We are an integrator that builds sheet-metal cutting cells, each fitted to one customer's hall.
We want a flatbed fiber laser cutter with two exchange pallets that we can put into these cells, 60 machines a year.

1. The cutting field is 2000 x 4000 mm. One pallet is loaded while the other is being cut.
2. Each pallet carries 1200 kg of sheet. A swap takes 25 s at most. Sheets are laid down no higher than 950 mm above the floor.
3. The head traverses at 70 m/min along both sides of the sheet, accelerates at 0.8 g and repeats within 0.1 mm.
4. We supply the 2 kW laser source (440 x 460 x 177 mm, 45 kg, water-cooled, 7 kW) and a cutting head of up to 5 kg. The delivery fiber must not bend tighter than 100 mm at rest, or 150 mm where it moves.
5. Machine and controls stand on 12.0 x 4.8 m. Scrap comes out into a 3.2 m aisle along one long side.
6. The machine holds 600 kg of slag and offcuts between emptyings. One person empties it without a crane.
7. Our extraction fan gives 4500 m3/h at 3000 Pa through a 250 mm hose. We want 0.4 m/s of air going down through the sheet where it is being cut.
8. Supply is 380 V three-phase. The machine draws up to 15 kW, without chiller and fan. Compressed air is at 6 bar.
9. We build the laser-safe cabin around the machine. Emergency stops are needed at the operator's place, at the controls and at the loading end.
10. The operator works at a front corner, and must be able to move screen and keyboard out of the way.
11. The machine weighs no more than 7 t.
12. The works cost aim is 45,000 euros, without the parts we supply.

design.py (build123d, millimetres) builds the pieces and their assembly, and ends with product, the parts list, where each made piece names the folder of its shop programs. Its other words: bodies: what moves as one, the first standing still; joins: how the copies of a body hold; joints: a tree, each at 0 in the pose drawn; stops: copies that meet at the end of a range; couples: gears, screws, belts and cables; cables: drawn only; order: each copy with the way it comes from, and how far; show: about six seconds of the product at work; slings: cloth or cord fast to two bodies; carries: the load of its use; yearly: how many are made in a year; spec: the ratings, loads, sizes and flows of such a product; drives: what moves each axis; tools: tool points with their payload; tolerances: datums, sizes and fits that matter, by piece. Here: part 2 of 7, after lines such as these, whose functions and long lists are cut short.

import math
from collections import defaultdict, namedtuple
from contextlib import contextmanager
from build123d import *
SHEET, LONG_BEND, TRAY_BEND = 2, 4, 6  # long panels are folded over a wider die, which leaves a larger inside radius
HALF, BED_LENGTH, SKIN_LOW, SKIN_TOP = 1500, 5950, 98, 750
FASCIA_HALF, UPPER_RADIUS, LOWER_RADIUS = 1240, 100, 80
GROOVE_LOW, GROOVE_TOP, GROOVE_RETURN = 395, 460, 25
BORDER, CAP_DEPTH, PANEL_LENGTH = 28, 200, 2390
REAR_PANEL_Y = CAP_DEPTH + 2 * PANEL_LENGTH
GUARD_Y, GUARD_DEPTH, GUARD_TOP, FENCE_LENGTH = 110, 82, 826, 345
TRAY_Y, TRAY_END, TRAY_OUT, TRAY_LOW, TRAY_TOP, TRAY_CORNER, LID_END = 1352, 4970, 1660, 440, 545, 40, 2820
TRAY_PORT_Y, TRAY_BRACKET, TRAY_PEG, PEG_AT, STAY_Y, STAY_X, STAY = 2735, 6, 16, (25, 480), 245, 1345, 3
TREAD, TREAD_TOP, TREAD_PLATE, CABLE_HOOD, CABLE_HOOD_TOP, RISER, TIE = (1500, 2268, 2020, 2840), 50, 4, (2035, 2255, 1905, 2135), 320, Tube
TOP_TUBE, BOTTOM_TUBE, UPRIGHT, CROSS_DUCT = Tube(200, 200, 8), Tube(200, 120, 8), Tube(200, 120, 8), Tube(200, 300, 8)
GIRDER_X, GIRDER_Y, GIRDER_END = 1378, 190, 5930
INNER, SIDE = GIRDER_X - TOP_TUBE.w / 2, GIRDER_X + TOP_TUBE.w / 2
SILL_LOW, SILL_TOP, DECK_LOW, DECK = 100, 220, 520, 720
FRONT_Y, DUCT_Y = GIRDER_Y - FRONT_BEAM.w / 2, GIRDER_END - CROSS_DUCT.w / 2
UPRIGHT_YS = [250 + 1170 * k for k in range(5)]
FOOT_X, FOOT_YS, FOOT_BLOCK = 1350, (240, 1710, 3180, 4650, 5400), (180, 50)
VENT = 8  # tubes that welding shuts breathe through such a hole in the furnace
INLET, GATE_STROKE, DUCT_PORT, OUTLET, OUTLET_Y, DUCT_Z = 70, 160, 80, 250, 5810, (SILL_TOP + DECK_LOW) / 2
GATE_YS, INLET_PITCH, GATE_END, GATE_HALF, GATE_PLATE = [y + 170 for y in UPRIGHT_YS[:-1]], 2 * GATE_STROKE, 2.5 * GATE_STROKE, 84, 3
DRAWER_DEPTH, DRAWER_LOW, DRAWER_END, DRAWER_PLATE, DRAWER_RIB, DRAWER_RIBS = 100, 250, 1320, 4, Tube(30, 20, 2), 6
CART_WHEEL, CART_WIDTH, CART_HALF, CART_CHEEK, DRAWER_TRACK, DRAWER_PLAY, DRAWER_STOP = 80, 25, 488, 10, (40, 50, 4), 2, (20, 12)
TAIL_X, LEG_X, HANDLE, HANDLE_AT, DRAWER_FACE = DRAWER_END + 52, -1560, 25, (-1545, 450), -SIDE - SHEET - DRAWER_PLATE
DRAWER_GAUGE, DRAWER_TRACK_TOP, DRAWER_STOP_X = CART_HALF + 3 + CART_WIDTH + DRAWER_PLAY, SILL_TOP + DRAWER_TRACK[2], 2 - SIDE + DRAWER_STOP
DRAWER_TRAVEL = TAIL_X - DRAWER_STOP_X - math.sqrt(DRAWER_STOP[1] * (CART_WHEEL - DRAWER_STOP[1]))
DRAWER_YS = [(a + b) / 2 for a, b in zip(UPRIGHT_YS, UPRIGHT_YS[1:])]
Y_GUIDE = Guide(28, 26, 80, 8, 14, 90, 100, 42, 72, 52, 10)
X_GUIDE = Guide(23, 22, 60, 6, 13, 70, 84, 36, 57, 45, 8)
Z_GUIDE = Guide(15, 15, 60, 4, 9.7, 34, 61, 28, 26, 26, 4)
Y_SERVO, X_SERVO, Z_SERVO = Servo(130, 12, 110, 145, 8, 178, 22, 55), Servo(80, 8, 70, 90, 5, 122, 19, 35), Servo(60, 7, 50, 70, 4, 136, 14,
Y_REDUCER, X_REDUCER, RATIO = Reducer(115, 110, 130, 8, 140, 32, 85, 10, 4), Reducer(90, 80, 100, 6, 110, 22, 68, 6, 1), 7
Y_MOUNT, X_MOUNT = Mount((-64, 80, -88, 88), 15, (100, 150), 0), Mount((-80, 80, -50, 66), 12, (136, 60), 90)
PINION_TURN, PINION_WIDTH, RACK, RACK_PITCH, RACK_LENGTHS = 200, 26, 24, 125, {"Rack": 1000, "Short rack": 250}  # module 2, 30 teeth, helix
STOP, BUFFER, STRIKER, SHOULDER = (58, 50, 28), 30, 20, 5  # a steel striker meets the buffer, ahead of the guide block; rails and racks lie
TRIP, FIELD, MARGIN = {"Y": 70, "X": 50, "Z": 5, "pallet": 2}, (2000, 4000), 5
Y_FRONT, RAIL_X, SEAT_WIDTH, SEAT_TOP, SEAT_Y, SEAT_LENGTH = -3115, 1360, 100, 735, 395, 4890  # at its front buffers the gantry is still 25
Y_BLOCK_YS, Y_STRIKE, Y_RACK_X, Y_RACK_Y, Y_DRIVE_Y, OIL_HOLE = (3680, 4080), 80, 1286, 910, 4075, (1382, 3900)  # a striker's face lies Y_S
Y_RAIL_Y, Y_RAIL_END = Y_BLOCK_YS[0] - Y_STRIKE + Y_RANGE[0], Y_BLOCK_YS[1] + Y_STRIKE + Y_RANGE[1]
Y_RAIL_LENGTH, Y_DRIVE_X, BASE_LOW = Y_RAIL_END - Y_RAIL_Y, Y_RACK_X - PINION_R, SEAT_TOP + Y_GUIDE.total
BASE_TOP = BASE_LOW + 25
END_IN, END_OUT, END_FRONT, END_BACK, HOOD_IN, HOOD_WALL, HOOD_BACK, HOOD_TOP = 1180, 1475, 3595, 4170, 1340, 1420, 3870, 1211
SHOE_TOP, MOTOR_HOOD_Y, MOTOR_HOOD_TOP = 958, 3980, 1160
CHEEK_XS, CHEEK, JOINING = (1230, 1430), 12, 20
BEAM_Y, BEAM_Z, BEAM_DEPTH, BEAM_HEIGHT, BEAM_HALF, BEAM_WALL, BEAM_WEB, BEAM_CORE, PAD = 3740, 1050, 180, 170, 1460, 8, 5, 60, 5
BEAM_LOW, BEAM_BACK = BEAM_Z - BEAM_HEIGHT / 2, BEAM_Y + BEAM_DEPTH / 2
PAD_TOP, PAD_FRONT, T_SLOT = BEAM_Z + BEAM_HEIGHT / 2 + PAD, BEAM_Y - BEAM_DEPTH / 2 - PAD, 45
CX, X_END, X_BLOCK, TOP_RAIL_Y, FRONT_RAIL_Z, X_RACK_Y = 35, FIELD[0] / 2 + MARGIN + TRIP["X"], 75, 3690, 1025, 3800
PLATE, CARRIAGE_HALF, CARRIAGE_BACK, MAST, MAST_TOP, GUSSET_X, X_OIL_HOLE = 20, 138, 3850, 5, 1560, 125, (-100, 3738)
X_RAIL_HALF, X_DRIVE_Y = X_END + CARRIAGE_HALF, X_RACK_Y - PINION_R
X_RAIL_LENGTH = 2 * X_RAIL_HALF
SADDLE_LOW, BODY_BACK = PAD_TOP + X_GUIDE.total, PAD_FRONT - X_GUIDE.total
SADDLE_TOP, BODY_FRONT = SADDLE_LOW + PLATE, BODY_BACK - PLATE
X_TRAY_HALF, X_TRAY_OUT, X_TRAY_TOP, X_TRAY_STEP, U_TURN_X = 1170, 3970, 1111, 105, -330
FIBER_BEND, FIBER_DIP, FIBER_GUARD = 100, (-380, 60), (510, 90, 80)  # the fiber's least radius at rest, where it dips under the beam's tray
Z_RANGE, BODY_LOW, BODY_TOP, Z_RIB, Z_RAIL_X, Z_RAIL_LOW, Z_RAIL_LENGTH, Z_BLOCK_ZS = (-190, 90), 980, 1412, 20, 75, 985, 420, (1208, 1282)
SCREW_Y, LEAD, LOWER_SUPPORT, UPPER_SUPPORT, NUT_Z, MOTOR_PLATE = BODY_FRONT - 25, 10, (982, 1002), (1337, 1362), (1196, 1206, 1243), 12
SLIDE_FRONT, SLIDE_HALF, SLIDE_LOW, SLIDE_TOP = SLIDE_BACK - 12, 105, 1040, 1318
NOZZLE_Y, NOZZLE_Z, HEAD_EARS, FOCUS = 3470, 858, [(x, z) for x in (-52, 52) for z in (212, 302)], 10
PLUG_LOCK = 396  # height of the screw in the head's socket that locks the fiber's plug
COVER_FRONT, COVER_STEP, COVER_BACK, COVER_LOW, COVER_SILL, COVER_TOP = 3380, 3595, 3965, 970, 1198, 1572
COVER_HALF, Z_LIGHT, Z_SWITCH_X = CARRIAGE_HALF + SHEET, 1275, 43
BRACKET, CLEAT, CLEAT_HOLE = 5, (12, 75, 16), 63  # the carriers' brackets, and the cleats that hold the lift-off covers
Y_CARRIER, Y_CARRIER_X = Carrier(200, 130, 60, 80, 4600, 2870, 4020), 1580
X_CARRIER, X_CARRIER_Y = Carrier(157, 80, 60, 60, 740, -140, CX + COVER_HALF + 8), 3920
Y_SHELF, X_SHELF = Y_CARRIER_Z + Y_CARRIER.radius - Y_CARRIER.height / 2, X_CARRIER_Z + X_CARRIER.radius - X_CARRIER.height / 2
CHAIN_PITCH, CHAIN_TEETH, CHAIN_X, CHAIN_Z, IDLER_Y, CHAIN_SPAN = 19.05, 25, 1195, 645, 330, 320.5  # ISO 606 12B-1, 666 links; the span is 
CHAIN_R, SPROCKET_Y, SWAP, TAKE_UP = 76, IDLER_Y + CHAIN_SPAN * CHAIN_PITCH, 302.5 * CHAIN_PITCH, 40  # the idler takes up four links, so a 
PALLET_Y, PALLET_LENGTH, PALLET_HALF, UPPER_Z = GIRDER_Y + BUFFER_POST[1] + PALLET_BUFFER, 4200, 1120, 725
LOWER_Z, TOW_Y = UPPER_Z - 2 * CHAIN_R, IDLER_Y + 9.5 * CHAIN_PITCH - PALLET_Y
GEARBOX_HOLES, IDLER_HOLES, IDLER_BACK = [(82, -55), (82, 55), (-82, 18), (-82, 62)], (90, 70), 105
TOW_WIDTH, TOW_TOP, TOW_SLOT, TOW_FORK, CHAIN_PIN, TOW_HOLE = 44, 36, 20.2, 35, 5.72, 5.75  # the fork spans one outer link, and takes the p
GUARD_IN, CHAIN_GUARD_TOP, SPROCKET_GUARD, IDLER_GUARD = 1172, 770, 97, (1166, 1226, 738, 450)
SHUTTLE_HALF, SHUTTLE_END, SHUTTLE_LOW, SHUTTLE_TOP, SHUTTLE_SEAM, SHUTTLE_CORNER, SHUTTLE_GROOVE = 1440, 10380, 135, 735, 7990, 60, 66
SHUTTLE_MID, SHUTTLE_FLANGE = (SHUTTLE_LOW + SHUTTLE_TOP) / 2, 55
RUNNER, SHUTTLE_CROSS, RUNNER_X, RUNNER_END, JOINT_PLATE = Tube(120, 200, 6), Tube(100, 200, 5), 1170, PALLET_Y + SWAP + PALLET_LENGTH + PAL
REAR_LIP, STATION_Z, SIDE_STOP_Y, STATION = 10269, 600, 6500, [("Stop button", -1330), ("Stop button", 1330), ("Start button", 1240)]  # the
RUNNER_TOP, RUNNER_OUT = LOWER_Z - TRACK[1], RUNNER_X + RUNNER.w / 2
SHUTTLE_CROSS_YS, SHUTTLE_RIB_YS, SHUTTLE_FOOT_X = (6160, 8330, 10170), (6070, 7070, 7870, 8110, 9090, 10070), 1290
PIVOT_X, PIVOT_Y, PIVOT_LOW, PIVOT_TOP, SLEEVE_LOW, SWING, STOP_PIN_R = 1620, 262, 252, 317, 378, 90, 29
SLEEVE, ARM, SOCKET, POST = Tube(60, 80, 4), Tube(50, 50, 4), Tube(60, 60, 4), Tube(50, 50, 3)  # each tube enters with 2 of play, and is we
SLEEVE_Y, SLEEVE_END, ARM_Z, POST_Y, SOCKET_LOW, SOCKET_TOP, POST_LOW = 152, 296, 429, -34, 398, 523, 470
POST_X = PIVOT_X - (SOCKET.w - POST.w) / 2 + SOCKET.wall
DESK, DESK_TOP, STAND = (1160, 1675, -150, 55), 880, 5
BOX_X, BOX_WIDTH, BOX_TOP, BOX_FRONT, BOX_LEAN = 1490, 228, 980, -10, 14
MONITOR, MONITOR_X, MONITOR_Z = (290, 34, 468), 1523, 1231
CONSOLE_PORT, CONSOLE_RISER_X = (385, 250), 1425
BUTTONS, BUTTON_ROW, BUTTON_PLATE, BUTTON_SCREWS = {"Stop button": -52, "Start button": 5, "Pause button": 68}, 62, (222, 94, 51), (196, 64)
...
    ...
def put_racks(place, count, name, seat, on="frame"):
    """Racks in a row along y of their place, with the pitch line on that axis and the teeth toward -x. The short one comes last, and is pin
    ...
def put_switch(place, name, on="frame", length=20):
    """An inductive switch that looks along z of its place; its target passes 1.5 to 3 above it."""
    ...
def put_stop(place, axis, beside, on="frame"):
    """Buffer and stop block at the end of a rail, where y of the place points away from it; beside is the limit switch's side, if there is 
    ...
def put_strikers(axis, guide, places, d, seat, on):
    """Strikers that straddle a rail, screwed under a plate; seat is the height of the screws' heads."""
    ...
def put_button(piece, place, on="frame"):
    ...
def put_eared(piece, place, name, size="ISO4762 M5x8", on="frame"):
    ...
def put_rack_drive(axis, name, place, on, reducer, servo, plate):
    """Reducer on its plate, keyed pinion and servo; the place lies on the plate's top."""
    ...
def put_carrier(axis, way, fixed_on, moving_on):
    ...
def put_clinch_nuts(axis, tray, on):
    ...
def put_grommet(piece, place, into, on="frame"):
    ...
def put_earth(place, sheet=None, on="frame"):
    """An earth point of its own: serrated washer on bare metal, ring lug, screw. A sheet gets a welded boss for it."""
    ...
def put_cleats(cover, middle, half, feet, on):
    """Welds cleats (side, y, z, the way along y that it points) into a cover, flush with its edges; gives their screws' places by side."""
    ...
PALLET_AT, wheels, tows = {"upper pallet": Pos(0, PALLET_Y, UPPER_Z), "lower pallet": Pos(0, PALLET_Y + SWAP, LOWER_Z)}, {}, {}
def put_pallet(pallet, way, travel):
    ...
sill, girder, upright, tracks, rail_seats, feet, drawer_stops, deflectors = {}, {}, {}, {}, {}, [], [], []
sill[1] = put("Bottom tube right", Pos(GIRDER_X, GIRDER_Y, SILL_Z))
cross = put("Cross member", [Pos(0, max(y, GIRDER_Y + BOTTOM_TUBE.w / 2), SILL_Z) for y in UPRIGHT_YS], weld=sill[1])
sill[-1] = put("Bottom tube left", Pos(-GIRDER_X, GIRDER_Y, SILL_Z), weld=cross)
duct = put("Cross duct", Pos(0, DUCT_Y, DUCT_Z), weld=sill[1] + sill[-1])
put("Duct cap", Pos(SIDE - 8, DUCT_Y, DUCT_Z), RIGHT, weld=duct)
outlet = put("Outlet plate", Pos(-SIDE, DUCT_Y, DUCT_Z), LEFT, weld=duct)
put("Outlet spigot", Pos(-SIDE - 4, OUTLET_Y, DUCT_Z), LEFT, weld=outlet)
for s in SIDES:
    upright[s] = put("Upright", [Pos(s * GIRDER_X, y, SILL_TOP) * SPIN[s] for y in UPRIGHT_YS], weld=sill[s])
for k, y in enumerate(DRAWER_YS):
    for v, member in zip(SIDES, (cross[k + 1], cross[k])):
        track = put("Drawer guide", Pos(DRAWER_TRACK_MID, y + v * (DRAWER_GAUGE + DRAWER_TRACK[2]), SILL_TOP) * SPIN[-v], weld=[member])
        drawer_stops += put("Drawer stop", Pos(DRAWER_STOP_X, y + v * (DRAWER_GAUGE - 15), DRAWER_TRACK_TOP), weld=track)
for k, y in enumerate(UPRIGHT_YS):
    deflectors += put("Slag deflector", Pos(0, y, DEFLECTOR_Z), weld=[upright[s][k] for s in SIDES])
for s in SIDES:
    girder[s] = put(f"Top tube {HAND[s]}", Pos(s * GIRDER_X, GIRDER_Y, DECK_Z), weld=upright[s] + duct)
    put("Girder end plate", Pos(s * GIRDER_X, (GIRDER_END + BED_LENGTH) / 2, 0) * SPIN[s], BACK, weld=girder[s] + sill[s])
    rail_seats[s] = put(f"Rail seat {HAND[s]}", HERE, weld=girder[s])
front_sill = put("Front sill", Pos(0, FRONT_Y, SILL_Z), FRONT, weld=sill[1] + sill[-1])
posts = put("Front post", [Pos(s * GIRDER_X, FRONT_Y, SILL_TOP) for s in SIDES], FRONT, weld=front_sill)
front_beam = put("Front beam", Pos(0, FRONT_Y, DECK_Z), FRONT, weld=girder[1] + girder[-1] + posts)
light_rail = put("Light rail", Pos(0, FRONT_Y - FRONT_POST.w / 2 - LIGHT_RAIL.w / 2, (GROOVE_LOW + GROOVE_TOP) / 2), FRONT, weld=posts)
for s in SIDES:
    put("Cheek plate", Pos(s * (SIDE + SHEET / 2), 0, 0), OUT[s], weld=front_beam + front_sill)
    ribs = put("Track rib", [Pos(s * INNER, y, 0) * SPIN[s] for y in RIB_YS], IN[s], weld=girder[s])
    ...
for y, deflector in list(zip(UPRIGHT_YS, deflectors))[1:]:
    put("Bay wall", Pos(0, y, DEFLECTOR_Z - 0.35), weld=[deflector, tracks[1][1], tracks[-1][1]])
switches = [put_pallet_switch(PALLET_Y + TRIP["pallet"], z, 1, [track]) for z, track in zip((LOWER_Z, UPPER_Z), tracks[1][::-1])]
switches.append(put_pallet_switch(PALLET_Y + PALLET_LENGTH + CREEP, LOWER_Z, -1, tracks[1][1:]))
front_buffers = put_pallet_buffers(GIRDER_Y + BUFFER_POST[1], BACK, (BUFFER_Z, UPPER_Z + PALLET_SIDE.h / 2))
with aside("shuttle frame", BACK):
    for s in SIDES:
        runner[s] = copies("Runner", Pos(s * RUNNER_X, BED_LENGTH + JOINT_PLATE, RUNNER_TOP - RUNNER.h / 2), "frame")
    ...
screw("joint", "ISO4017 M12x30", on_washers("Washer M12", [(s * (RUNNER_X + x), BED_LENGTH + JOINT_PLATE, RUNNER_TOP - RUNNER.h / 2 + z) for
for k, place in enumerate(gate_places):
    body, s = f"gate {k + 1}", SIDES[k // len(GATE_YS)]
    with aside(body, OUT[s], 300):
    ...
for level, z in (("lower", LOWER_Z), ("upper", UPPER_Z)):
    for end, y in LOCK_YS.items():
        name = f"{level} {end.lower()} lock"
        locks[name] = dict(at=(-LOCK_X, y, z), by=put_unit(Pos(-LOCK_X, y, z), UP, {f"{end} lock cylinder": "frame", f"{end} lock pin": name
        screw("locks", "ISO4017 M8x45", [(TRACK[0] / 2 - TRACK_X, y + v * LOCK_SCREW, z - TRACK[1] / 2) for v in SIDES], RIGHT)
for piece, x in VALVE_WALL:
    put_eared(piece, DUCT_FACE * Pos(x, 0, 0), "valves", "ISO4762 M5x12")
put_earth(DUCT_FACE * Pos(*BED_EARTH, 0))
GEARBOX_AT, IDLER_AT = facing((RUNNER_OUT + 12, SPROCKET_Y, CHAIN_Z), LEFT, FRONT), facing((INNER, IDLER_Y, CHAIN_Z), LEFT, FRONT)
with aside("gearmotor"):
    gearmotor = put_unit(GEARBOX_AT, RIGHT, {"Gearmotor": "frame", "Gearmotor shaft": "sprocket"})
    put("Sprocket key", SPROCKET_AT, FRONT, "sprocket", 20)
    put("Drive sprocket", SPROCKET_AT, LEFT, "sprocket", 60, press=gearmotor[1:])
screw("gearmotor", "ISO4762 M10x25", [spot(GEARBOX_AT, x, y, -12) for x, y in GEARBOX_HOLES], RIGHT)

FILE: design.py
with aside("idler", UP):
    idler_plate = put("Idler plate", IDLER_AT)
    stub = put("Idler stub", IDLER_AT, LEFT, weld=idler_plate)
    JOINS.append([put_unit(facing((CHAIN_X, IDLER_Y, CHAIN_Z), LEFT, BACK), LEFT, {"Idler bearing": "frame", "Idler sprocket": "idler"})[0], stub[0], "press"])
    put("Circlip", facing((CHAIN_X - 7, IDLER_Y, CHAIN_Z), LEFT), LEFT, travel=10, snap=stub)
screw("idler", "ISO4017 M8x25", on_washers("Clamp washer M8", [spot(IDLER_AT, x, y, 12) for x, y in grid(*IDLER_HOLES)], LEFT), LEFT)
put("Nut M8", facing((INNER - 8, IDLER_Y + IDLER_BACK + 17, CHAIN_Z), BACK, UP), BACK, travel=30)
screw("idler jack", "ISO4017 M8x65", [(INNER - 8, IDLER_Y + IDLER_BACK + 65, CHAIN_Z)], BACK)
round_about((0, 25, 0), (-10, 0, 0), (0, 0, 200))
benches[-1].append({"put": copies("Roller chain", Pos(CHAIN_X, IDLER_Y, CHAIN_Z), "frame"), "in_place": "wound"})

# ---- Upper pallet; the two pallets are tied to opposite runs of the chain
put_pallet("upper pallet", UP, 300)
TOW_AT = {pallet: facing(spot(at, CHAIN_X + TOW_FORK / 2, TOW_Y, CHAIN_Z + CHAIN_R - UPPER_Z), LEFT) for pallet, at in PALLET_AT.items()}
for pallet, at in TOW_AT.items():
    put("Tow link clip", at * Pos(0, 0, TOW_FORK + 0.1), LEFT, pallet, 6, snap=put("Tow link", at, RIGHT, pallet, 45))
    round_about((-6, 0, 0), (0, -60, 0), (0, 0, 300))
with aside("chain guard"):
    put("Sprocket guard", HERE, DOWN, weld=put("Chain guard"))
screw("chain guard", "ISO7380 M6x12", [(RUNNER_OUT + SHEET, SPROCKET_Y - SPROCKET_GUARD - y, RUNNER_TOP - 35) for y in (40, 215)], RIGHT)

# ---- Sides of the bed: dark panels between light borders
PANEL_YS, PANEL_HOLES = (CAP_DEPTH, CAP_DEPTH + PANEL_LENGTH), row(PANEL_LENGTH, 560)
for s in SIDES:
    for y, name in zip(PANEL_YS, ("Front", "Middle")):
        panel = put(f"{name} panel {HAND[s]}", HERE, OUT[s])
        if s > 0 and name == "Front":
            put_grommet("Panel grommet", facing((SIDE, *CONSOLE_PORT), RIGHT), panel)
        screw("panels", "ISO7380 M6x12", [(s * (SIDE - 30), y + dy, DECK + SHEET) for dy in PANEL_HOLES], UP)
        put("Top border", Pos(0, y + PANEL_LENGTH / 2, 0) * SPIN[s])
        put("Bottom border", Pos(0, y + PANEL_LENGTH / 2, 0) * SPIN[s], OUT[s])
    put(f"Rear panel {HAND[s]}", HERE, OUT[s])
    border_ys = [y + dy for y in PANEL_YS for dy in PANEL_HOLES] + [REAR_PANEL_Y + dy for dy in row(GIRDER_END - REAR_PANEL_Y, 400)]
    screw("top border", "ISO7380 M6x12", [(s * 1402, y, DECK + SHEET) for y in border_ys], UP)
    screw("bottom border", "ISO4017 M6x12", [(s * 1453, y, SKIN_LOW) for y in border_ys], DOWN)

# ---- Y rails, racks, stops
y_racks, y_buffers, y_strikers = {}, {}, {}
for s in SIDES:
    rail_at = Pos(s * RAIL_X, Y_RAIL_Y, SEAT_TOP)
    put_rail("Y rail", Y_GUIDE, rail_at, Y_RAIL_LENGTH, "ISO4762 M8x25", "Y rail")
    for y in Y_BLOCK_YS:
        put("Y block", Pos(s * RAIL_X, y, SEAT_TOP), BACK, "gantry", Y_RAIL_END - y + 100)
    y_racks[s] = put_racks(Pos(s * Y_RACK_X, Y_RACK_Y + (s < 0) * (4 * RACK_LENGTHS["Rack"] + RACK_LENGTHS["Short rack"]), SEAT_TOP) * SPIN[s], 4, "Y rack", rail_seats[s])
    y_buffers[s] = put_stop(rail_at * TURNED, "Y", max(s, 0)) + put_stop(Pos(s * RAIL_X, Y_RAIL_END, SEAT_TOP), "Y", -max(s, 0))

# ---- Gantry: end seats, beam, Y drives
T_BOLTS, BEAM_DOWELS = [(x, BEAM_Y + v * T_SLOT) for x in (1275, 1360) for v in SIDES], [(x, BEAM_Y - 15) for x in (1255, 1405)]
CHEEK_HOLES = [(x, BEAM_Y + y) for x in CHEEK_XS for y in (-85, 0, 85)]
Y_BLOCK_HOLES, rack_drives = [(RAIL_X + x, y + dy) for y in Y_BLOCK_YS for x, dy in grid(Y_GUIDE.across, Y_GUIDE.along)], {}
for s in SIDES:
    with aside(f"end seat {HAND[s]}"):
        put(f"Seat base {HAND[s]}", on="gantry")
        y_strikers[s] = put_strikers("Y", Y_GUIDE, [Pos(s * RAIL_X, y - v * (Y_STRIKE - STRIKER / 2), SEAT_TOP) for y, v in zip(Y_BLOCK_YS, SIDES)], 8, BASE_TOP - 9, "gantry")
        put("Seat cheek", [Pos(s * x, BEAM_Y, BASE_TOP) for x in CHEEK_XS], on="gantry")
        screw("cheek foot", "ISO4762 M6x30", [(s * x, y, BASE_LOW + 6.5) for x, y in CHEEK_HOLES], DOWN, "gantry")
        joining = put(f"Joining plate {HAND[s]}", on="gantry")
        screw("cheek top", "ISO4762 M6x25", [(s * x, y, BEAM_LOW - 6.5) for x, y in CHEEK_HOLES], UP, "gantry")
        put("Mesh lug", Pos(s * (Y_DRIVE_X + 92), Y_DRIVE_Y, BASE_TOP), on="gantry")
        screw("mesh lug", "ISO4762 M5x30", [(s * (Y_DRIVE_X + 92), Y_DRIVE_Y + v * 16, BASE_TOP + 20) for v in SIDES], UP, "gantry")
        put("Beam dowel", [Pos(s * x, y, BEAM_LOW - 14) for x, y in BEAM_DOWELS], on="gantry", travel=30, press=joining)
        put("Shoe plate", Pos(s * (END_IN + SHEET / 2), 0, 0), IN[s], "gantry", 60)
        screw("shoe", "ISO7380 M5x12", [(s * END_IN, y, BASE_LOW + 12) for y in (3630, 3800, 3970)], IN[s], "gantry")
    screw("Y block", "ISO4762 M10x25", [(s * x, y, BASE_TOP - 10.5) for x, y in Y_BLOCK_HOLES], UP, "gantry")
    put_eared("Oil distributor", Pos(s * 1430, 3925, BASE_TOP), "oil", "ISO4762 M5x12", "gantry")
beam = put("Beam", Pos(0, BEAM_Y, BEAM_Z), on="gantry")
for s in SIDES:
    put("T-slot nut", [Pos(s * x, y, BEAM_LOW + 8) for x, y in T_BOLTS], OUT[s], "gantry", 250)
    screw("beam", "ISO4017 M10x35", [(s * x, y, BEAM_LOW - JOINING) for x, y in T_BOLTS], DOWN, "gantry")
    drive_at = Pos(s * Y_DRIVE_X, Y_DRIVE_Y, BASE_TOP + Y_MOUNT.thick) * SPIN[s]
    with aside(f"Y drive {HAND[s]}"):
        put("Y reducer plate", drive_at, on="gantry")
        rack_drives[f"y {HAND[s]}"] = put_rack_drive("Y", f"y {HAND[s]}", drive_at, "gantry", Y_REDUCER, Y_SERVO, Y_MOUNT.thick)
    screw("Y plate", "ISO4762 M8x30", [spot(drive_at, x, y) for x, y in grid(*Y_MOUNT.slots)], UP, "gantry")
    screw("Y mesh", "ISO4762 M6x30", [spot(drive_at, 98, 0, -Y_MOUNT.thick / 2)], OUT[s], "gantry")

# ---- X axis
TOP_RAIL_AT, FRONT_RAIL_AT = facing((-X_RAIL_HALF, TOP_RAIL_Y, PAD_TOP), UP, FRONT), facing((-X_RAIL_HALF, PAD_FRONT, FRONT_RAIL_Z), FRONT, DOWN)
x_blocks = []
for rail_at in (TOP_RAIL_AT, FRONT_RAIL_AT):
    put_rail("X rail", X_GUIDE, rail_at, X_RAIL_LENGTH, "ISO4762 M6x25", "X rail", "gantry")
    for x in (CX - X_BLOCK, CX + X_BLOCK):
        x_blocks.append(rail_at * Pos(0, X_RAIL_HALF + x, 0))
        put("X block", x_blocks[-1], RIGHT, "carriage", X_RAIL_HALF - x + 100)
x_racks = put_racks(facing((RACK_LENGTHS["Rack"] + RACK_LENGTHS["Short rack"] / 2, X_RACK_Y, PAD_TOP), UP, BACK), 2, "X rack", beam, "gantry")
x_buffers = put_stop(TOP_RAIL_AT * TURNED, "X", 1, "gantry") + put_stop(TOP_RAIL_AT * Pos(0, X_RAIL_LENGTH, 0), "X", -1, "gantry")
with aside("beam tray", BACK):
    beam_tray, DIP_AT = put("Beam tray", Pos(0, BEAM_BACK, X_TRAY_TOP - X_TRAY_STEP), on="gantry"), Pos(sum(FIBER_DIP) / 2, X_CARRIER_Y - 10, X_TRAY_TOP - X_TRAY_STEP - SHEET)
    put("Fiber guard", DIP_AT, DOWN, "gantry", weld=beam_tray)
    put_grommet("Fiber grommet", DIP_AT, beam_tray, "gantry")
with aside("X carrier tray", BACK):
    x_tray = put("X carrier tray", Pos(0, BEAM_BACK, X_TRAY_TOP), on="gantry")
    put_clinch_nuts("X", x_tray, "gantry")
    put_grommet("Beam grommet", Pos(U_TURN_X + 20, X_CARRIER_Y - 2, X_TRAY_TOP - SHEET), x_tray, "gantry")
for z in (X_TRAY_TOP - X_TRAY_STEP, X_TRAY_TOP):
    screw("beam trays", "ISO4762 M6x10", [(x - X_TRAY_HALF, BEAM_BACK + SHEET, z - 22) for x in row(2 * X_TRAY_HALF, 550)], BACK, "gantry")
CARRIAGE = Pos(CX, 0, 0)
with aside("saddle"):
    put("Saddle plate", CARRIAGE, on="carriage")
    x_strikers = put_strikers("X", X_GUIDE, [TOP_RAIL_AT * Pos(0, X_RAIL_HALF + CX - v * (CARRIAGE_HALF - STRIKER / 2), 0) for v in SIDES], 6, SADDLE_TOP - 7, "carriage")
put_eared("Oil distributor", Pos(CX - 110, 3790, SADDLE_TOP), "oil", "ISO4762 M5x12", "carriage")
for at in x_blocks[:2]:
    screw("X block", "ISO4762 M8x20", [spot(at, x, y, X_GUIDE.total + PLATE - 8.5) for x, y in grid(X_GUIDE.across, X_GUIDE.along)], UP, "carriage")
put("Z body", CARRIAGE, FRONT, "carriage")
for at in x_blocks[2:]:
    screw("X block", "ISO4762 M8x20", [spot(at, x, y, X_GUIDE.total + PLATE - 8.5) for x, y in grid(X_GUIDE.across, X_GUIDE.along)], FRONT, "carriage")
screw("Z body", "ISO4762 M8x30", [(CX + x, BODY_FRONT + 8.5, SADDLE_LOW + PLATE / 2) for x in (-110, -40, 40, 110)], FRONT, "carriage")
put("Gusset", [Pos(CX + s * GUSSET_X, BODY_BACK, SADDLE_TOP) for s in SIDES], on="carriage")
screw("gusset back", "ISO4762 M6x25", [(CX + s * GUSSET_X, BODY_FRONT + 6.5, SADDLE_TOP + z) for s in SIDES for z in (70, 160)], FRONT, "carriage")
screw("gusset foot", "ISO4762 M6x30", [(CX + s * GUSSET_X, TOP_RAIL_Y, SADDLE_TOP + 16) for s in SIDES], UP, "carriage")
X_DRIVE_AT = Pos(CX, X_DRIVE_Y, SADDLE_TOP + X_MOUNT.thick)
with aside("X drive"):
    put("X reducer plate", X_DRIVE_AT, on="carriage")
    rack_drives["x"] = put_rack_drive("X", "x", X_DRIVE_AT, "carriage", X_REDUCER, X_SERVO, X_MOUNT.thick)
screw("X plate", "ISO4762 M6x25", [spot(X_DRIVE_AT, x, y) for x, y in grid(*X_MOUNT.slots)], UP, "carriage")
put("Carriage mast", CARRIAGE, BACK, "carriage")
screw("mast", "ISO4762 M6x16", [(CX + x, CARRIAGE_BACK + MAST, SADDLE_LOW + PLATE / 2) for x in (-105, -35, 35, 105)], BACK, "carriage")
screw("X mesh", "ISO4762 M6x30", [(CX, CARRIAGE_BACK + MAST, SADDLE_TOP + X_MOUNT.thick / 2)], BACK, "carriage")

# ---- Z axis and cutting head
z_blocks = []
for s in SIDES:
    rail_at = facing((CX + s * Z_RAIL_X, BODY_FRONT - Z_RIB, Z_RAIL_LOW), FRONT)
    put_rail("Z rail", Z_GUIDE, rail_at, Z_RAIL_LENGTH, "ISO4762 M4x20", "Z rail", "carriage")
    for z in Z_BLOCK_ZS:
        z_blocks.append(rail_at * Pos(0, z - Z_RAIL_LOW, 0))
        put("Z block", z_blocks[-1], UP, "slide")
SCREW_AT = Pos(CX, SCREW_Y, 0)
with aside("ball screw", FRONT):
    ball_screw, ball_nut = put_unit(SCREW_AT, UP, {"Ball screw": "ball screw", "Ball nut": "slide"})
    put("Nut housing", SCREW_AT, UP, "slide")
    NUT_HOLES = [(19 * s * math.cos(math.radians(a)), 19 * math.sin(math.radians(a))) for s in SIDES for a in (-45, 0, 45)]
    screw("ball nut", "ISO4762 M5x16", [spot(SCREW_AT, x, y, NUT_Z[0] + 5.5) for x, y in NUT_HOLES], DOWN, "slide")
    for end, (low, top), way in (("Lower", LOWER_SUPPORT, DOWN), ("Upper", UPPER_SUPPORT, UP)):
        with aside(f"{end.lower()} support", way, 80):
            housing, ring = put_unit(SCREW_AT, way, {f"{end} support": "carriage", f"{end} support ring": "ball screw"})
            put("Z buffer", SCREW_AT * Pos(0, 0, top if way == DOWN else low - 4), UP if way == DOWN else DOWN, "carriage", 20, glue=[housing])
        JOINS.append([ring, ball_screw, "press"])
    COUPLING_AT = SCREW_AT * Pos(0, 0, UPPER_SUPPORT[1] + 14)
    coupling = put("Coupling", COUPLING_AT, UP, "ball screw", 60, clamp=[ball_screw])
screw("supports", "ISO4762 M6x45", [(CX + s * 23, BODY_FRONT - 32.5, sum(z) / 2) for s in SIDES for z in (LOWER_SUPPORT, UPPER_SUPPORT)], FRONT, "carriage")
put_switch(facing((CX + Z_SWITCH_X, BODY_FRONT, NUT_Z[1] + Z_RANGE[0] + TRIP["Z"]), FRONT, LEFT), "Z switches", "carriage")
put_switch(facing((CX + Z_SWITCH_X, BODY_FRONT, NUT_Z[2] + Z_RANGE[1] - TRIP["Z"]), FRONT), "Z switches", "carriage")
Z_MOTOR_AT = SCREW_AT * Pos(0, 0, BODY_TOP + MOTOR_PLATE)
put("Z motor plate", Z_MOTOR_AT, on="carriage")
screw("Z motor plate", "ISO4762 M6x25", [(CX + x, BODY_FRONT + PLATE / 2, BODY_TOP + MOTOR_PLATE) for x in (-85, -50, 50, 85)], UP, "carriage")
z_servo = put_unit(Z_MOTOR_AT * Rot(0, 0, 90) * Rot(180, 0, 0), UP, {"Z servo": "carriage", "Z servo rotor": "ball screw"})
screw("coupling", "ISO4762 M3x10", [spot(COUPLING_AT, 10.5, -4, z) for z in (6, 28)], FRONT, "ball screw")
JOINS.append([coupling[0], z_servo[1], "clamp"])
screw("Z servo", "ISO4762 M4x16", [spot(Z_MOTOR_AT, x, y, Z_SERVO.plate) for x, y in square(Z_SERVO.circle)], UP, "carriage")
put("Z slide", CARRIAGE, FRONT, "slide")
screw("Z block", "ISO4762 M4x12", [spot(at, x, y, Z_GUIDE.total + 7.5) for at in z_blocks for x, y in grid(Z_GUIDE.across, Z_GUIDE.along)], FRONT, "slide")
screw("nut housing", "ISO4762 M5x16", [(CX + x, SLIDE_FRONT + 5.5, sum(NUT_Z[1:]) / 2 + z) for x, z in grid(76, 19)], FRONT, "slide")
put("Z carrier bracket", CARRIAGE, FRONT, "slide")
screw("Z bracket", "ISO4762 M5x16", [(CX + x, SLIDE_FRONT - BRACKET, SLIDE_TOP - 30 + z) for x, z in grid(40, 36)], FRONT, "slide")
HEAD_AT = Pos(CX, NOZZLE_Y, NOZZLE_Z)
put_unit(HEAD_AT, FRONT, {"Cutting head": "slide", "Focus lens carrier": "lens", "Window drawer": "slide", "Sensor body": "slide", "Ceramic ring": "slide", "Nozzle": "slide", "Height amplifier": "slide"})
screw("head", "ISO4762 M6x20", [(CX + x, SLIDE_FRONT - 10, NOZZLE_Z + z) for x, z in HEAD_EARS], FRONT, "slide")
put("Fiber plug", HEAD_AT, UP, "slide", 60)
benches[-1][-1]["turn"] = {"at": spot(HEAD_AT, 0, 0), "axis": UP, "angle": 90}  # the QBH bayonet
screw("plug lock", "ISO4762 M4x12", [spot(HEAD_AT, 0, -26, PLUG_LOCK)], FRONT, "slide")

# ---- Covers of the carriage and of the gantry's ends, and the X and Z carriers
end_cover = {}
for s in SIDES:
    middle = s * (END_IN + END_OUT) / 2
    bellows = put(f"Pleated bellows X {HAND[s]}", HERE, UP, "gantry", glue=["Z body-1"])  # the end frames hang on self-adhesive hook-and-loop tape, and peel off
    with aside(f"end cover {HAND[s]}", OUT[s]):
        side = put(f"End cover side {HAND[s]}", Pos(s * (END_OUT - SHEET / 2), 0, 0), on="gantry")
        hood = put("Beam hood", Pos(s * (HOOD_IN + END_OUT - SHEET) / 2, 0, 0), IN[s], "gantry", weld=side)
        put("Hood step", Pos(middle, 0, 0), IN[s], "gantry", weld=side)
        put("Hood wall", Pos(s * (HOOD_WALL + SHEET / 2), 0, 0), IN[s], "gantry", weld=hood, glue=bellows)
        front = put("End cover front", Pos(s * END_OUT, END_FRONT + SHEET / 2, 0) * SPIN[s], FRONT, "gantry", weld=side + hood)
        if s > 0:
            put_grommet("Gantry grommet", facing((END_OUT - SHEET, X_CARRIER_Y, Y_SHELF + Y_CARRIER.height / 2), RIGHT), side, "gantry")
    screw("end cover", "ISO7380 M5x12", [(s * END_OUT, y, BASE_LOW + 12) for y in (3630, 3800, 3970, 4140)], OUT[s], "gantry")
    with aside(f"motor hood {HAND[s]}"):  # it lifts off, and leaves the cables where they are
        end_cover[s] = dict(front=front, back=put("Motor hood", Pos(middle, 0, 0), on="gantry"))
        holes = put_cleats(end_cover[s]["back"], middle, (END_OUT - END_IN) / 2 - SHEET, [(u, END_BACK - SHEET, z, -1) for u, z in ((s, 830), (s, MOTOR_HOOD_TOP - 13), (-s, MOTOR_HOOD_TOP - 13))], "gantry")
    for u in SIDES:
        screw("cleats", "ISO7380 M5x10", holes[u], OUT[u], "gantry")
put_carrier("Z", UP, "carriage", "slide")
for s in SIDES:
    with aside(f"Z cover side {HAND[s]}", OUT[s]):
        wall = put(f"Z cover side {HAND[s]}", CARRIAGE, on="carriage")
        if s > 0:
            put("X carrier shelf", Pos(CX + COVER_HALF, X_CARRIER_Y, X_SHELF), RIGHT, "carriage", weld=wall)
            put_grommet("Carriage grommet", facing((CX + CARRIAGE_HALF, X_CARRIER_Y, X_SHELF + X_CARRIER.height / 2), RIGHT), wall, "carriage")
        put("Z cover trim", Pos(CX + s * (COVER_HALF + 1), COVER_FRONT, 0), OUT[s], "carriage", glue=wall)
    for y, length in ((BODY_FRONT + PLATE / 2, 12), (CARRIAGE_BACK + 20, 8)):
        screw("Z cover", f"ISO7380 M5x{length}", [(CX + s * COVER_HALF, y, z) for z in (1230, 1390)], OUT[s], "carriage")
with aside("Z cover", UP, 1000):  # front, roof and back lift off over the Z carrier, for the head and both motors
    wrap = put("Z cover", CARRIAGE, on="carriage")
    feet = ((COVER_FRONT + SHEET, COVER_LOW + 30, 1), (COVER_FRONT + SHEET, COVER_TOP - 22, 1), (COVER_BACK - SHEET, COVER_TOP - 22, -1))
    holes = put_cleats(wrap, CX, CARRIAGE_HALF, [(s, *foot) for s in SIDES for foot in feet], "carriage")
    put("Z light strip", Pos(CX, COVER_FRONT, Z_LIGHT), FRONT, "carriage", glue=wrap)
for s in SIDES:
    screw("cleats", "ISO7380 M5x10", holes[s], OUT[s], "carriage")
put_carrier("X", RIGHT, "gantry", "carriage")
put("Y carrier bracket", Pos(END_OUT, Y_CARRIER.moving + 35, Y_SHELF), RIGHT, "gantry")
screw("Y bracket", "ISO4762 M6x20", [(END_OUT + BRACKET, Y_CARRIER.moving + 35 + v * 22, BASE_LOW + 12) for v in SIDES], RIGHT, "gantry")

# ---- Front of the bed, guards, Y bellows, side tray, drawers
put("Light strip", Pos(0, 10, (GROOVE_LOW + GROOVE_TOP) / 2), FRONT, glue=light_rail)
CAP_X, FASCIA_HOLES = (FASCIA_HALF + 1 + HALF - SHEET) / 2, [x - FASCIA_HALF for x in row(2 * FASCIA_HALF, 580)]
for name in ("Upper", "Lower"):
    put(f"{name} fascia", HERE, FRONT)
    for s in SIDES:
        with aside(f"{name.lower()} corner {HAND[s]}", FRONT):
            cap = put(f"{name} corner cap", Pos(s * CAP_X, 0, 0))
            put(f"{name} corner rim", Pos(s * (HALF - SHEET / 2), 0, 0), OUT[s], weld=cap)
FASCIA_HOLES += [s * CAP_X + x for s in SIDES for x in (-80, 80)]
screw("upper fascia", "ISO7380 M6x12", [(x, 168, DECK + SHEET) for x in FASCIA_HOLES], UP)
screw("lower fascia", "ISO4017 M6x12", [(x, 125, SKIN_LOW) for x in FASCIA_HOLES], DOWN)
put("Front guard", Pos(0, GUARD_Y, 0))
screw("front guard", "ISO7380 M6x12", [(x, GIRDER_Y + SHEET, DECK - 25) for x in (-900, -300, 300, 900)], BACK)
put("Idler guard", HERE, UP, travel=100)
screw("front guard", "ISO7380 M6x12", [(x, GIRDER_Y + SHEET + STAY, DECK - 25) for x in (IDLER_GUARD[0] + 10, IDLER_GUARD[1] - 10)], BACK, travel=275)
GUARD_X, guard = (FASCIA_HALF + 1 + HALF - 3) / 2, {}
for s in SIDES:
    for end, y in ((1, GUARD_Y), (-1, BED_LENGTH)):
        at = Pos(s * GUARD_X, y, 0) * SPIN[end]
        with aside(f"corner guard {len(guard) + 1}"):
            guard[s, end] = put("Corner guard", at)
            fence = put("Guard fence", Pos(s * HALF, y, (SKIN_TOP + GUARD_TOP) / 2) * SPIN[end] * ROLL[s * end], OUT[s], weld=guard[s, end])
            put("Fence stay", Pos(0, y + end * STAY_Y, 0) * SPIN[s], DOWN, weld=fence)
        screw("corner guards", "ISO7380 M6x12", [spot(at, 0, GUARD_DEPTH + dy, DECK + SHEET) for dy in (18, 38)] + [(s * STAY_X, y + end * STAY_Y, DECK + STAY)], UP)
BELLOWS_Y = {"front": (GUARD_Y + GUARD_DEPTH, END_FRONT), "rear": (END_BACK, BED_LENGTH - GUARD_DEPTH)}
for s in SIDES:
    for name, end, cover in (("front", 1, "front"), ("rear", -1, "back")):
        put(f"Pleated bellows Y {name}", Pos(0, sum(BELLOWS_Y[name]) / 2, 0) * SPIN[s], glue=guard[s, end] + end_cover[s][cover])  # on hook-and-loop tape too
with aside("side tray", RIGHT):
    trough = put("Side tray")
    put_clinch_nuts("Y", trough, "frame")
    nose = put("Tray nose", HERE, FRONT, weld=trough)
    put("Tray lid", weld=trough + nose)
    for y in UPRIGHT_YS[2:]:
        put("Tray gusset", Pos(SIDE + SHEET, y, TRAY_LOW), DOWN, weld=put("Tray bracket", Pos(SIDE + SHEET, y, TRAY_LOW), DOWN, weld=trough))
    put("Tray peg", Pos(SIDE + SHEET, UPRIGHT_YS[1] + PEG_AT[0], PEG_AT[1]), LEFT, weld=trough)  # it enters the upright, and carries the tray's nose
    put_grommet("Tray grommet", Pos(Y_CARRIER_X, TRAY_PORT_Y, TRAY_LOW + SHEET) * FLIPPED, trough)

screw("tray", "ISO4762 M8x16", [(SIDE + SHEET + TRAY_BRACKET, y + v * 20, TRAY_LOW - 40) for y in UPRIGHT_YS[2:] for v in SIDES], RIGHT)
RISER_AT, TIE_X = Pos(Y_CARRIER_X, TRAY_PORT_Y, 0), sum(CABLE_HOOD[:2]) / 2
with aside("floor duct", RIGHT):
    tread = put("Duct tread")
    put("Riser lug", RISER_AT, BACK, weld=put("Duct riser", RISER_AT, weld=tread))
    put("Cable hood side", [Pos(CABLE_HOOD[0] + SHEET / 2, 0, 0), Pos(CABLE_HOOD[1] - SHEET / 2, 0, 0)], weld=put("Cable hood", weld=tread) + tread)
    put("Cabinet tie", Pos(TIE_X, 0, 0), FRONT, weld=tread)
screw("riser", "ISO7380 M6x10", [spot(RISER_AT, x, RISER.h / 2 + 25, TRAY_LOW + SHEET) for x in (-40, 40)], UP)
put_carrier("Y", BACK, "frame", "gantry")
cart_wheels = {}
for k, y in enumerate(DRAWER_YS):
    body, at = f"drawer {k + 1}", Pos(0, y, 0)
    with aside(body):
        pan = put("Scrap drawer", at, on=body)
        put("Drawer rib", [at * Pos(40 - SIDE + (SIDE + DRAWER_END - 60) * n / (DRAWER_RIBS - 1), 0, DRAWER_LOW - DRAWER_RIB.h / 2) for n in range(DRAWER_RIBS)], DOWN, body, weld=pan)
        put("Drawer cheek", [at * Pos(0, v * (CART_HALF - CART_CHEEK / 2), 0) for v in SIDES], RIGHT, body, weld=put("Drawer end", at, RIGHT, body, weld=pan))
        legs = put("Drawer leg", [at * Pos(0, v * (CART_HALF - CART_CHEEK / 2), 0) for v in SIDES], LEFT, body, weld=put("Drawer front", at, LEFT, body, weld=pan))
        put("Drawer handle", at * Pos(HANDLE_AT[0], 0, HANDLE_AT[1]), UP, body, weld=legs)
        for place in [facing((x, y + v * CART_HALF, z + CART_WHEEL / 2), (0, v, 0)) for x, z in ((TAIL_X, DRAWER_TRACK_TOP), (LEG_X, 0)) for v in SIDES]:
            name = f"drawer wheel {len(cart_wheels) + 1}"
            put_unit(place, axis_of(place), {"Drawer wheel stud": body, "Drawer wheel": name}, 30)
            cart_wheels[name] = dict(on=body, at=spot(place, 0, 0, 2 + CART_WIDTH / 2))
    round_about((1 - round(DRAWER_TRAVEL), 0, 0), (0, 0, DRAWER_STOP[1] + 2), (-200, 0, 0))  # its tail is lifted over the stops

# ---- Skin of the shuttle frame
STATION_AT, SIDE_STOP_AT = [facing((x, SHUTTLE_END, STATION_Z), BACK) for _, x in STATION], facing((-SHUTTLE_HALF, SIDE_STOP_Y, STATION_Z), LEFT)
with aside("rear buttons", UP, 280):
    put("Rear button cover", Pos(0, SHUTTLE_END, SHUTTLE_MID))
    for (piece, _), at in zip(STATION, STATION_AT):
        put_button(piece, at)
put("Rear cover", Pos(0, SHUTTLE_END, SHUTTLE_MID) * FLIPPED, DOWN, travel=280)
for way, z in ((UP, SHUTTLE_TOP), (DOWN, SHUTTLE_LOW)):
    screw("rear cover", "ISO7380 M5x16", [(s * RUNNER_X, SHUTTLE_END - y, z) for s in SIDES for y in (72, 94)], way)
for s in SIDES:
    at = Pos(s * SHUTTLE_HALF, 0, SHUTTLE_MID) * ROLL[s]
    if s > 0:
        put("Shuttle panel", at, RIGHT)
    else:
        with aside("side button", LEFT, 300):
            put("Shuttle button panel", at)
            put_button("Stop button", SIDE_STOP_AT)
    put("Shuttle end panel", at, OUT[s])
    for way, z in ((UP, SHUTTLE_TOP), (DOWN, SHUTTLE_LOW)):
        screw("shuttle panels", "ISO7380 M5x16", [(s * (SHUTTLE_HALF - 35), y, z) for y in SHUTTLE_RIB_YS], way)

# ---- Console on its swing arm
PIVOT_AT = Pos(PIVOT_X, PIVOT_Y, 0)
with aside("console bracket", RIGHT):
    wall_plate = put("Console wall plate", Pos(SIDE + SHEET, PIVOT_Y, (PIVOT_LOW + PIVOT_TOP) / 2))
    bracket = put("Pivot bracket", PIVOT_AT, RIGHT, weld=wall_plate)
    put("Pivot bush", PIVOT_AT, press=bracket)
CONSOLE_HOLES = [(UPRIGHT_YS[0] + 4 + y, (PIVOT_LOW + PIVOT_TOP) / 2 + z) for y, z in grid(56, 94)]
screw("console", "ISO4762 M8x25", [(SIDE + SHEET + 12, y, z) for y, z in CONSOLE_HOLES], RIGHT)
BOX_FACE = Pos(BOX_X, BOX_FRONT, DESK_TOP) * Rot(90 - BOX_LEAN, 0, 0) * Pos(0, 0, SHEET)  # the front of the button plate
PLATE_HOLES = [(x, BUTTON_PLATE[2] + y) for x, y in grid(*BUTTON_SCREWS)]
with aside("console", UP, 100):
    sleeve = put("Arm sleeve", Pos(PIVOT_X, SLEEVE_Y, SLEEVE_LOW + SLEEVE.h / 2), on="console")
    pin = put("Pivot pin", PIVOT_AT, DOWN, "console", weld=sleeve)
    arm = put("Arm tube", Pos(PIVOT_X, POST_Y + SOCKET.h / 2, ARM_Z), FRONT, "console", weld=sleeve)
    socket = put("Post socket", Pos(PIVOT_X, POST_Y, SOCKET_LOW), FRONT, "console", weld=arm)
    post = put("Console post", Pos(POST_X, POST_Y, POST_LOW), UP, "console", weld=socket)
    desk = put("Keyboard tray", HERE, UP, "console", weld=post)
    put("Desk bearer", Pos(POST_X - POST.w / 2, POST_Y, DESK_TOP - 3), LEFT, "console", weld=desk + post)
    stand = put("Monitor stand", HERE, BACK, "console", weld=desk)
    with aside("button box"):
        box = put("Button box", Pos(BOX_X, 0, 0), UP, "console", weld=desk + stand)
        put("Clinch nut", [BOX_FACE * Pos(x, y, -2 * SHEET) * FLIPPED for x, y in PLATE_HOLES], axis_of(BOX_FACE, DOWN), "console", 10, press=box)
    for s in SIDES:
        put("Button box side", Pos(BOX_X + s * (BOX_WIDTH - SHEET) / 2, 0, 0), OUT[s], "console", weld=box)
    put_grommet("Post grommet", facing((POST_X, POST_Y + POST.h / 2 - POST.wall, DESK_TOP - 45), BACK), post, "console")
    put_grommet("Socket grommet", facing((PIVOT_X, POST_Y + SOCKET.h / 2, ARM_Z), FRONT), socket, "console")
    round_about((0, -20, 0), (0, 0, -60))
    # The two caps come out, so that a finger can lead the cable round each corner; it ends in ferrules, and has no plug to pass
    put("Sleeve cap", facing((PIVOT_X, SLEEVE_END, SLEEVE_LOW + SLEEVE.h / 2), BACK), BACK, "console", 30, press=sleeve)
    put("Socket cap", facing((PIVOT_X, POST_Y, SOCKET_LOW), DOWN), DOWN, "console", 30, press=socket)
    STOP_PIN = (STOP_PIN_R * math.cos(math.radians(180 - SWING / 2)), STOP_PIN_R * math.sin(math.radians(180 - SWING / 2)))
    put("Swing stop pin", PIVOT_AT * Pos(*STOP_PIN, PIVOT_TOP - 7), DOWN, "console", 30, press=pin)
    with aside("button plate", axis_of(BOX_FACE), 80):
        put("Button plate", BOX_FACE, on="console")
        for piece, x in BUTTONS.items():
            put_button(piece, BOX_FACE * Pos(x, BUTTON_ROW, 0), "console")
    screw("button plate", "ISO7380 M5x10", [spot(BOX_FACE, x, y) for x, y in PLATE_HOLES], axis_of(BOX_FACE), "console")
    put_unit(Pos(MONITOR_X, DESK[3], MONITOR_Z), FRONT, {"Monitor": "console", "Monitor screen": "console"})
    screw("monitor", "ISO7380 M4x10", [(MONITOR_X + x, DESK[3] + STAND, MONITOR_Z + z) for x, z in grid(100, 100)], BACK, "console")  # VESA 100
    put_eared("Console hub", facing((BOX_X, DESK[3] + STAND, BOX_TOP + 20), BACK, UP), "hub", on="console")
put("Friction washer", PIVOT_AT * Pos(0, 0, PIVOT_LOW + 17), DOWN, "console", 40)
put("Disc spring", PIVOT_AT * Pos(0, 0, PIVOT_LOW + 15), DOWN, "console", 40)
put("Pivot nut", PIVOT_AT * Pos(0, 0, PIVOT_LOW + 4.5), DOWN, "console", 40)
put("Keyboard", Pos(DESK[0] + 194, DESK[2] + 69, DESK_TOP), FRONT, "console", 200, rests=desk)
put("Mouse", Pos(1608, -75, DESK_TOP), UP, "console", 30, rests=desk)

# ---- Cabinet: it stands on its own castors beside the bed
CABINET = Pos(CABINET_X, CABINET_Y, 0)
PANEL = CABINET * facing((0, BACKPLATE_Y, 0), BACK, LEFT)  # x to the left, y up, z out of the backplate
UNITS = [("Y servo drive", -250, 1180), ("Y servo drive", -135, 1180), ("X servo drive", -40, 1180), ("Z servo drive", 35, 1180), ("Inverter", 150, 1180),
         ("Braking resistor", 270, 1180), ("Control PC", 150, 870)]
BOARD_AT = PANEL * Pos(-168, 870, 8)
RAILS = {1450: [*zip(BREAKERS, (-240, -180, -120)), ("Contactor", -30), ("Safety relay", 50), *zip(["Y breaker", *BRANCH_BREAKERS], (90, 110, 130, 150)), ("Power supply", 200), ("Inverter breaker", 262)],
         600: [("Terminal strip", 0)]}
PANEL_NUTS = [(s * x, z) for x, zs in ((DUCT_HOLE_X, DUCT_ZS), (RAIL_HOLE_X, RAILS)) for z in zs for s in SIDES] + [(x, z + v * (EARED[piece][1] / 2 + 7)) for piece, x, z in UNITS for v in SIDES]
SOURCE_AT = CABINET * Pos(0, 60, CABINET_LOW + SHEET + BASE_PLATE)
DOOR_AT = CABINET * facing((0, CABINET_DEPTH + DOOR_DEPTH, (DOOR_LOW + DOOR_TOP) / 2), BACK, LEFT)
HINGES, LATCH_AT = [CABINET * Pos((DOOR_WIDTH + DOOR_DEPTH) / 2, CABINET_DEPTH + DOOR_DEPTH / 2, z) for z in HINGE_ZS], DOOR_AT * Pos(LATCH_X, 0, 0)
HINGE_FEET = [spot(at, x, -DOOR_DEPTH / 2, z) for at in HINGES for x, z in HINGE_HOLES]
with aside("cabinet"):
    lower = put("Cabinet lower shell", CABINET)
    right_wall = put("Cabinet wall", CABINET * Pos(CABINET_WALL - SHEET / 2, 0, 0), RIGHT, weld=lower)
    upper = put("Cabinet upper shell", CABINET, LEFT, travel=800, weld=right_wall)
    put("Cabinet base", CABINET * Pos(0, 0, CABINET_LOW + SHEET), LEFT, travel=800, weld=lower)
    with aside("backplate", LEFT, 800):
        backplate = put("Backplate", CABINET, weld=right_wall)
        put("Clinch nut", [facing(spot(PANEL, x, z, -BACKPLATE), FRONT) for x, z in PANEL_NUTS], FRONT, travel=10, press=backplate)
        put_earth(PANEL * Pos(*PANEL_EARTH, 0) * TURNED, backplate)
    left_wall = put("Cabinet wall", CABINET * Pos(SHEET / 2 - CABINET_WALL, 0, 0), LEFT, weld=lower + upper + backplate)
    groove = put("Cabinet groove strip", CABINET, FRONT, weld=right_wall + left_wall)
    jambs = {}
    for s, wall in zip(SIDES, (right_wall, left_wall)):
        at = CABINET * Pos(0, CABINET_DEPTH, (DOOR_LOW + DOOR_TOP) / 2) * ROLL[s]
        with aside(f"jamb {HAND[s]}", BACK, 300):
            jambs[s] = put("Hinge jamb" if s > 0 else "Door jamb", at, weld=wall)
            if s > 0:
                put("Clinch nut", [facing((x, y - SHEET, z), FRONT) for x, y, z in HINGE_FEET], FRONT, travel=10, press=jambs[s])
        put("Cabinet rim", CABINET * Pos(s * (CABINET_HALF - SHEET / 2), 0, 0), OUT[s], weld=lower + upper)
    for s in SIDES:
        put("Cabinet band", CABINET * Pos(s * CABINET_WALL, 0, (BAND_LOW + BAND_TOP) / 2) * ROLL[s], OUT[s])
        screw("band", "ISO7380 M6x10", [spot(CABINET, s * (CABINET_WALL - SHEET), y, (BAND_LOW + BAND_TOP) / 2) for y in (130, 360)], IN[s], travel=200)
    put("Cabinet light strip", CABINET * Pos(0, 6, (BAND_LOW + BAND_TOP) / 2), FRONT, glue=groove)
    for at in [CABINET * Pos(s * CASTOR_X, y, 0) for s in SIDES for y in CASTOR_YS]:
        put_unit(at, DOWN, {"Castor fork": "frame", "Castor wheel": "frame", "Castor lock": "frame"})  # wheel and fork turn when the brake is off
        screw("castors", "ISO4017 M8x16", [spot(at, x, y, CABINET_LOW - 4) for x, y in grid(*CASTOR_HOLES)], DOWN)
    put("Laser source", SOURCE_AT)
    round_about((0, 0, 200), (0, 700, 0))
    screw("source", "ISO4762 M6x12", [spot(SOURCE_AT, s * 232, y - 60, 3) for s in SIDES for y in CASTOR_YS], UP)
    for z in DUCT_ZS:
        put("Wiring duct", PANEL * Pos(0, z, 0), BACK)
        screw("backplate", "ISO7380 M5x8", [spot(PANEL, x, z, 1.5) for x in (-DUCT_HOLE_X, DUCT_HOLE_X)], BACK)
    for z, devices in RAILS.items():
        rail = put("Mounting rail", PANEL * Pos(0, z, 0), BACK)
        screw("backplate", "ISO7380 M5x8", [spot(PANEL, x, z, 1) for x in (-RAIL_HOLE_X, RAIL_HOLE_X)], BACK)
        for piece, x in devices:
            put(piece, PANEL * Pos(x, z, 7.5), BACK, travel=200, snap=rail)
    for piece, x, z in UNITS:
        put_eared(piece, PANEL * Pos(x, z, 0), "backplate")
    put_grommet("Backplate grommet", CABINET * facing((LIGHT_PORT[0], BACKPLATE_Y - BACKPLATE, LIGHT_PORT[1]), BACK), backplate)
    put("Board spacer", [BOARD_AT * Pos(x, y, -8) for x, y in BOARD_HOLES], BACK, travel=20)
    put("Interface board", BOARD_AT, BACK, travel=100)
    screw("board", "ISO4762 M3x16", [spot(BOARD_AT, x, y, BOARD[2]) for x, y in BOARD_HOLES], BACK)
    put("Cable entry frame", CABINET * facing((0, CABINET_DEPTH, ENTRY_Z), BACK), BACK, travel=40, snap=lower)
    put("Main isolator", CABINET * facing((ISOLATOR_AT[0], CABINET_DEPTH, ISOLATOR_AT[1]), BACK, LEFT), BACK, travel=100, snap=upper)
    for piece, x in CABINET_BUTTONS.items():
        put_button(piece, CABINET * facing((x, CABINET_DEPTH, ISOLATOR_AT[1]), BACK))
        round_about((0, -40, 0), (0, 0, -200), (0, 300, 0))
    with aside("door", BACK):
        door = put("Cabinet door", DOOR_AT, on="door")
        put_earth(DOOR_AT * Pos(*DOOR_EARTH, -SHEET) * FLIPPED, door, "door")
        for at in HINGES:
            JOINS.append([put_unit(at, RIGHT, {"Hinge pin": "frame", "Hinge socket": "door"}, 60)[1], door[0], "weld"])
        for piece, (x, z) in FITTINGS.items():
            put(piece, DOOR_AT * Pos(x, z, 0), BACK, "door", 130, snap=door)
        put("Door seal", DOOR_AT, FRONT, "door", 40, glue=door)
        put("Latch housing", LATCH_AT, BACK, "door", 40)
        put("Button nut", LATCH_AT * Pos(0, 0, -SHEET - 6), FRONT, "door", 30)
        put("Latch cam", LATCH_AT, FRONT, "latch", 40)
    round_about((26, 0, 0), (0, 300, 0))
    screw("hinges", "ISO7380 M5x10", [(x, y + HINGE_LEAF, z) for x, y, z in HINGE_FEET], BACK)
screw("tie", "ISO4017 M8x16", [(TIE_X + v * 30, CABINET_Y + 515, CABINET_LOW - TIE[1]) for v in SIDES], DOWN)  # tied to the floor duct, the cabinet can neither tip nor pull at the fiber


# ======================================================================================================== bed frame
K6, G6 = 20.01, 19.99  # seats for a bearing with a bore of 20: pressed, and slid on


def make_bottom_tube(side):
    with BuildPart() as part:
        tube("y", BOTTOM_TUBE, 0, GIRDER_END - GIRDER_Y)
        rods([(side * (FOOT_X - GIRDER_X), y - GIRDER_Y, 0) for y in FOOT_YS], DOWN, 26, BOTTOM_TUBE.h, CUT)  # the feet's studs pass here
        if side > 0:
            rods([(CONSOLE_RISER_X - GIRDER_X, CONSOLE_PORT[0] - GIRDER_Y, -BOTTOM_TUBE.h)], UP, 16, 2 * BOTTOM_TUBE.h, CUT)  # the console's cable
        tap(f"Bottom tube {HAND[side]}", "bottom border")
    return part.part


def make_top_tube(side):
    """Carries the Y rail, and is the extraction duct of its side."""
    with BuildPart() as part:
        tube("y", TOP_TUBE, 0, GIRDER_END - GIRDER_Y)
        rods([(u, y + dy + v - GIRDER_Y, 0) for y in GATE_YS for dy in (0, INLET_PITCH) for u, v in cluster(INLET)], DOWN, INLET, TOP_TUBE.h, CUT)
        rods([(x, DUCT_Y + y - GIRDER_Y, 0) for x, y in cluster(DUCT_PORT)], DOWN, DUCT_PORT, TOP_TUBE.h, CUT)
        tap(f"Top tube {HAND[side]}", "panels", "top border", "corner guards", "idler", "gates")
    return part.part


def make_cross_member():
    with BuildPart() as part:
        tube("x", BOTTOM_TUBE, -INNER, INNER)
        rods([(0, 0, 0)], DOWN, VENT, BOTTOM_TUBE.h, CUT)
    return part.part


def make_upright():
    """All are drilled alike, for the console and for the tray's brackets."""
    with BuildPart() as part:
        tube("z", UPRIGHT, 0, DECK_LOW - SILL_TOP)
        tap("Upright", "console")
        tap("Upright", "tray", copy=2)
        rods([(0, PEG_AT[0], PEG_AT[1] - SILL_TOP)], RIGHT, TRAY_PEG + 0.5, UPRIGHT.w, CUT)
    return part.part


def make_cross_duct():
    with BuildPart() as part:
        tube("x", CROSS_DUCT, -SIDE, SIDE)
        rods([(s * GIRDER_X + x, y, 0) for s in SIDES for x, y in cluster(DUCT_PORT)], UP, DUCT_PORT, CROSS_DUCT.h, CUT)
        tap("Cross duct", "valves", "earth")
    return part.part
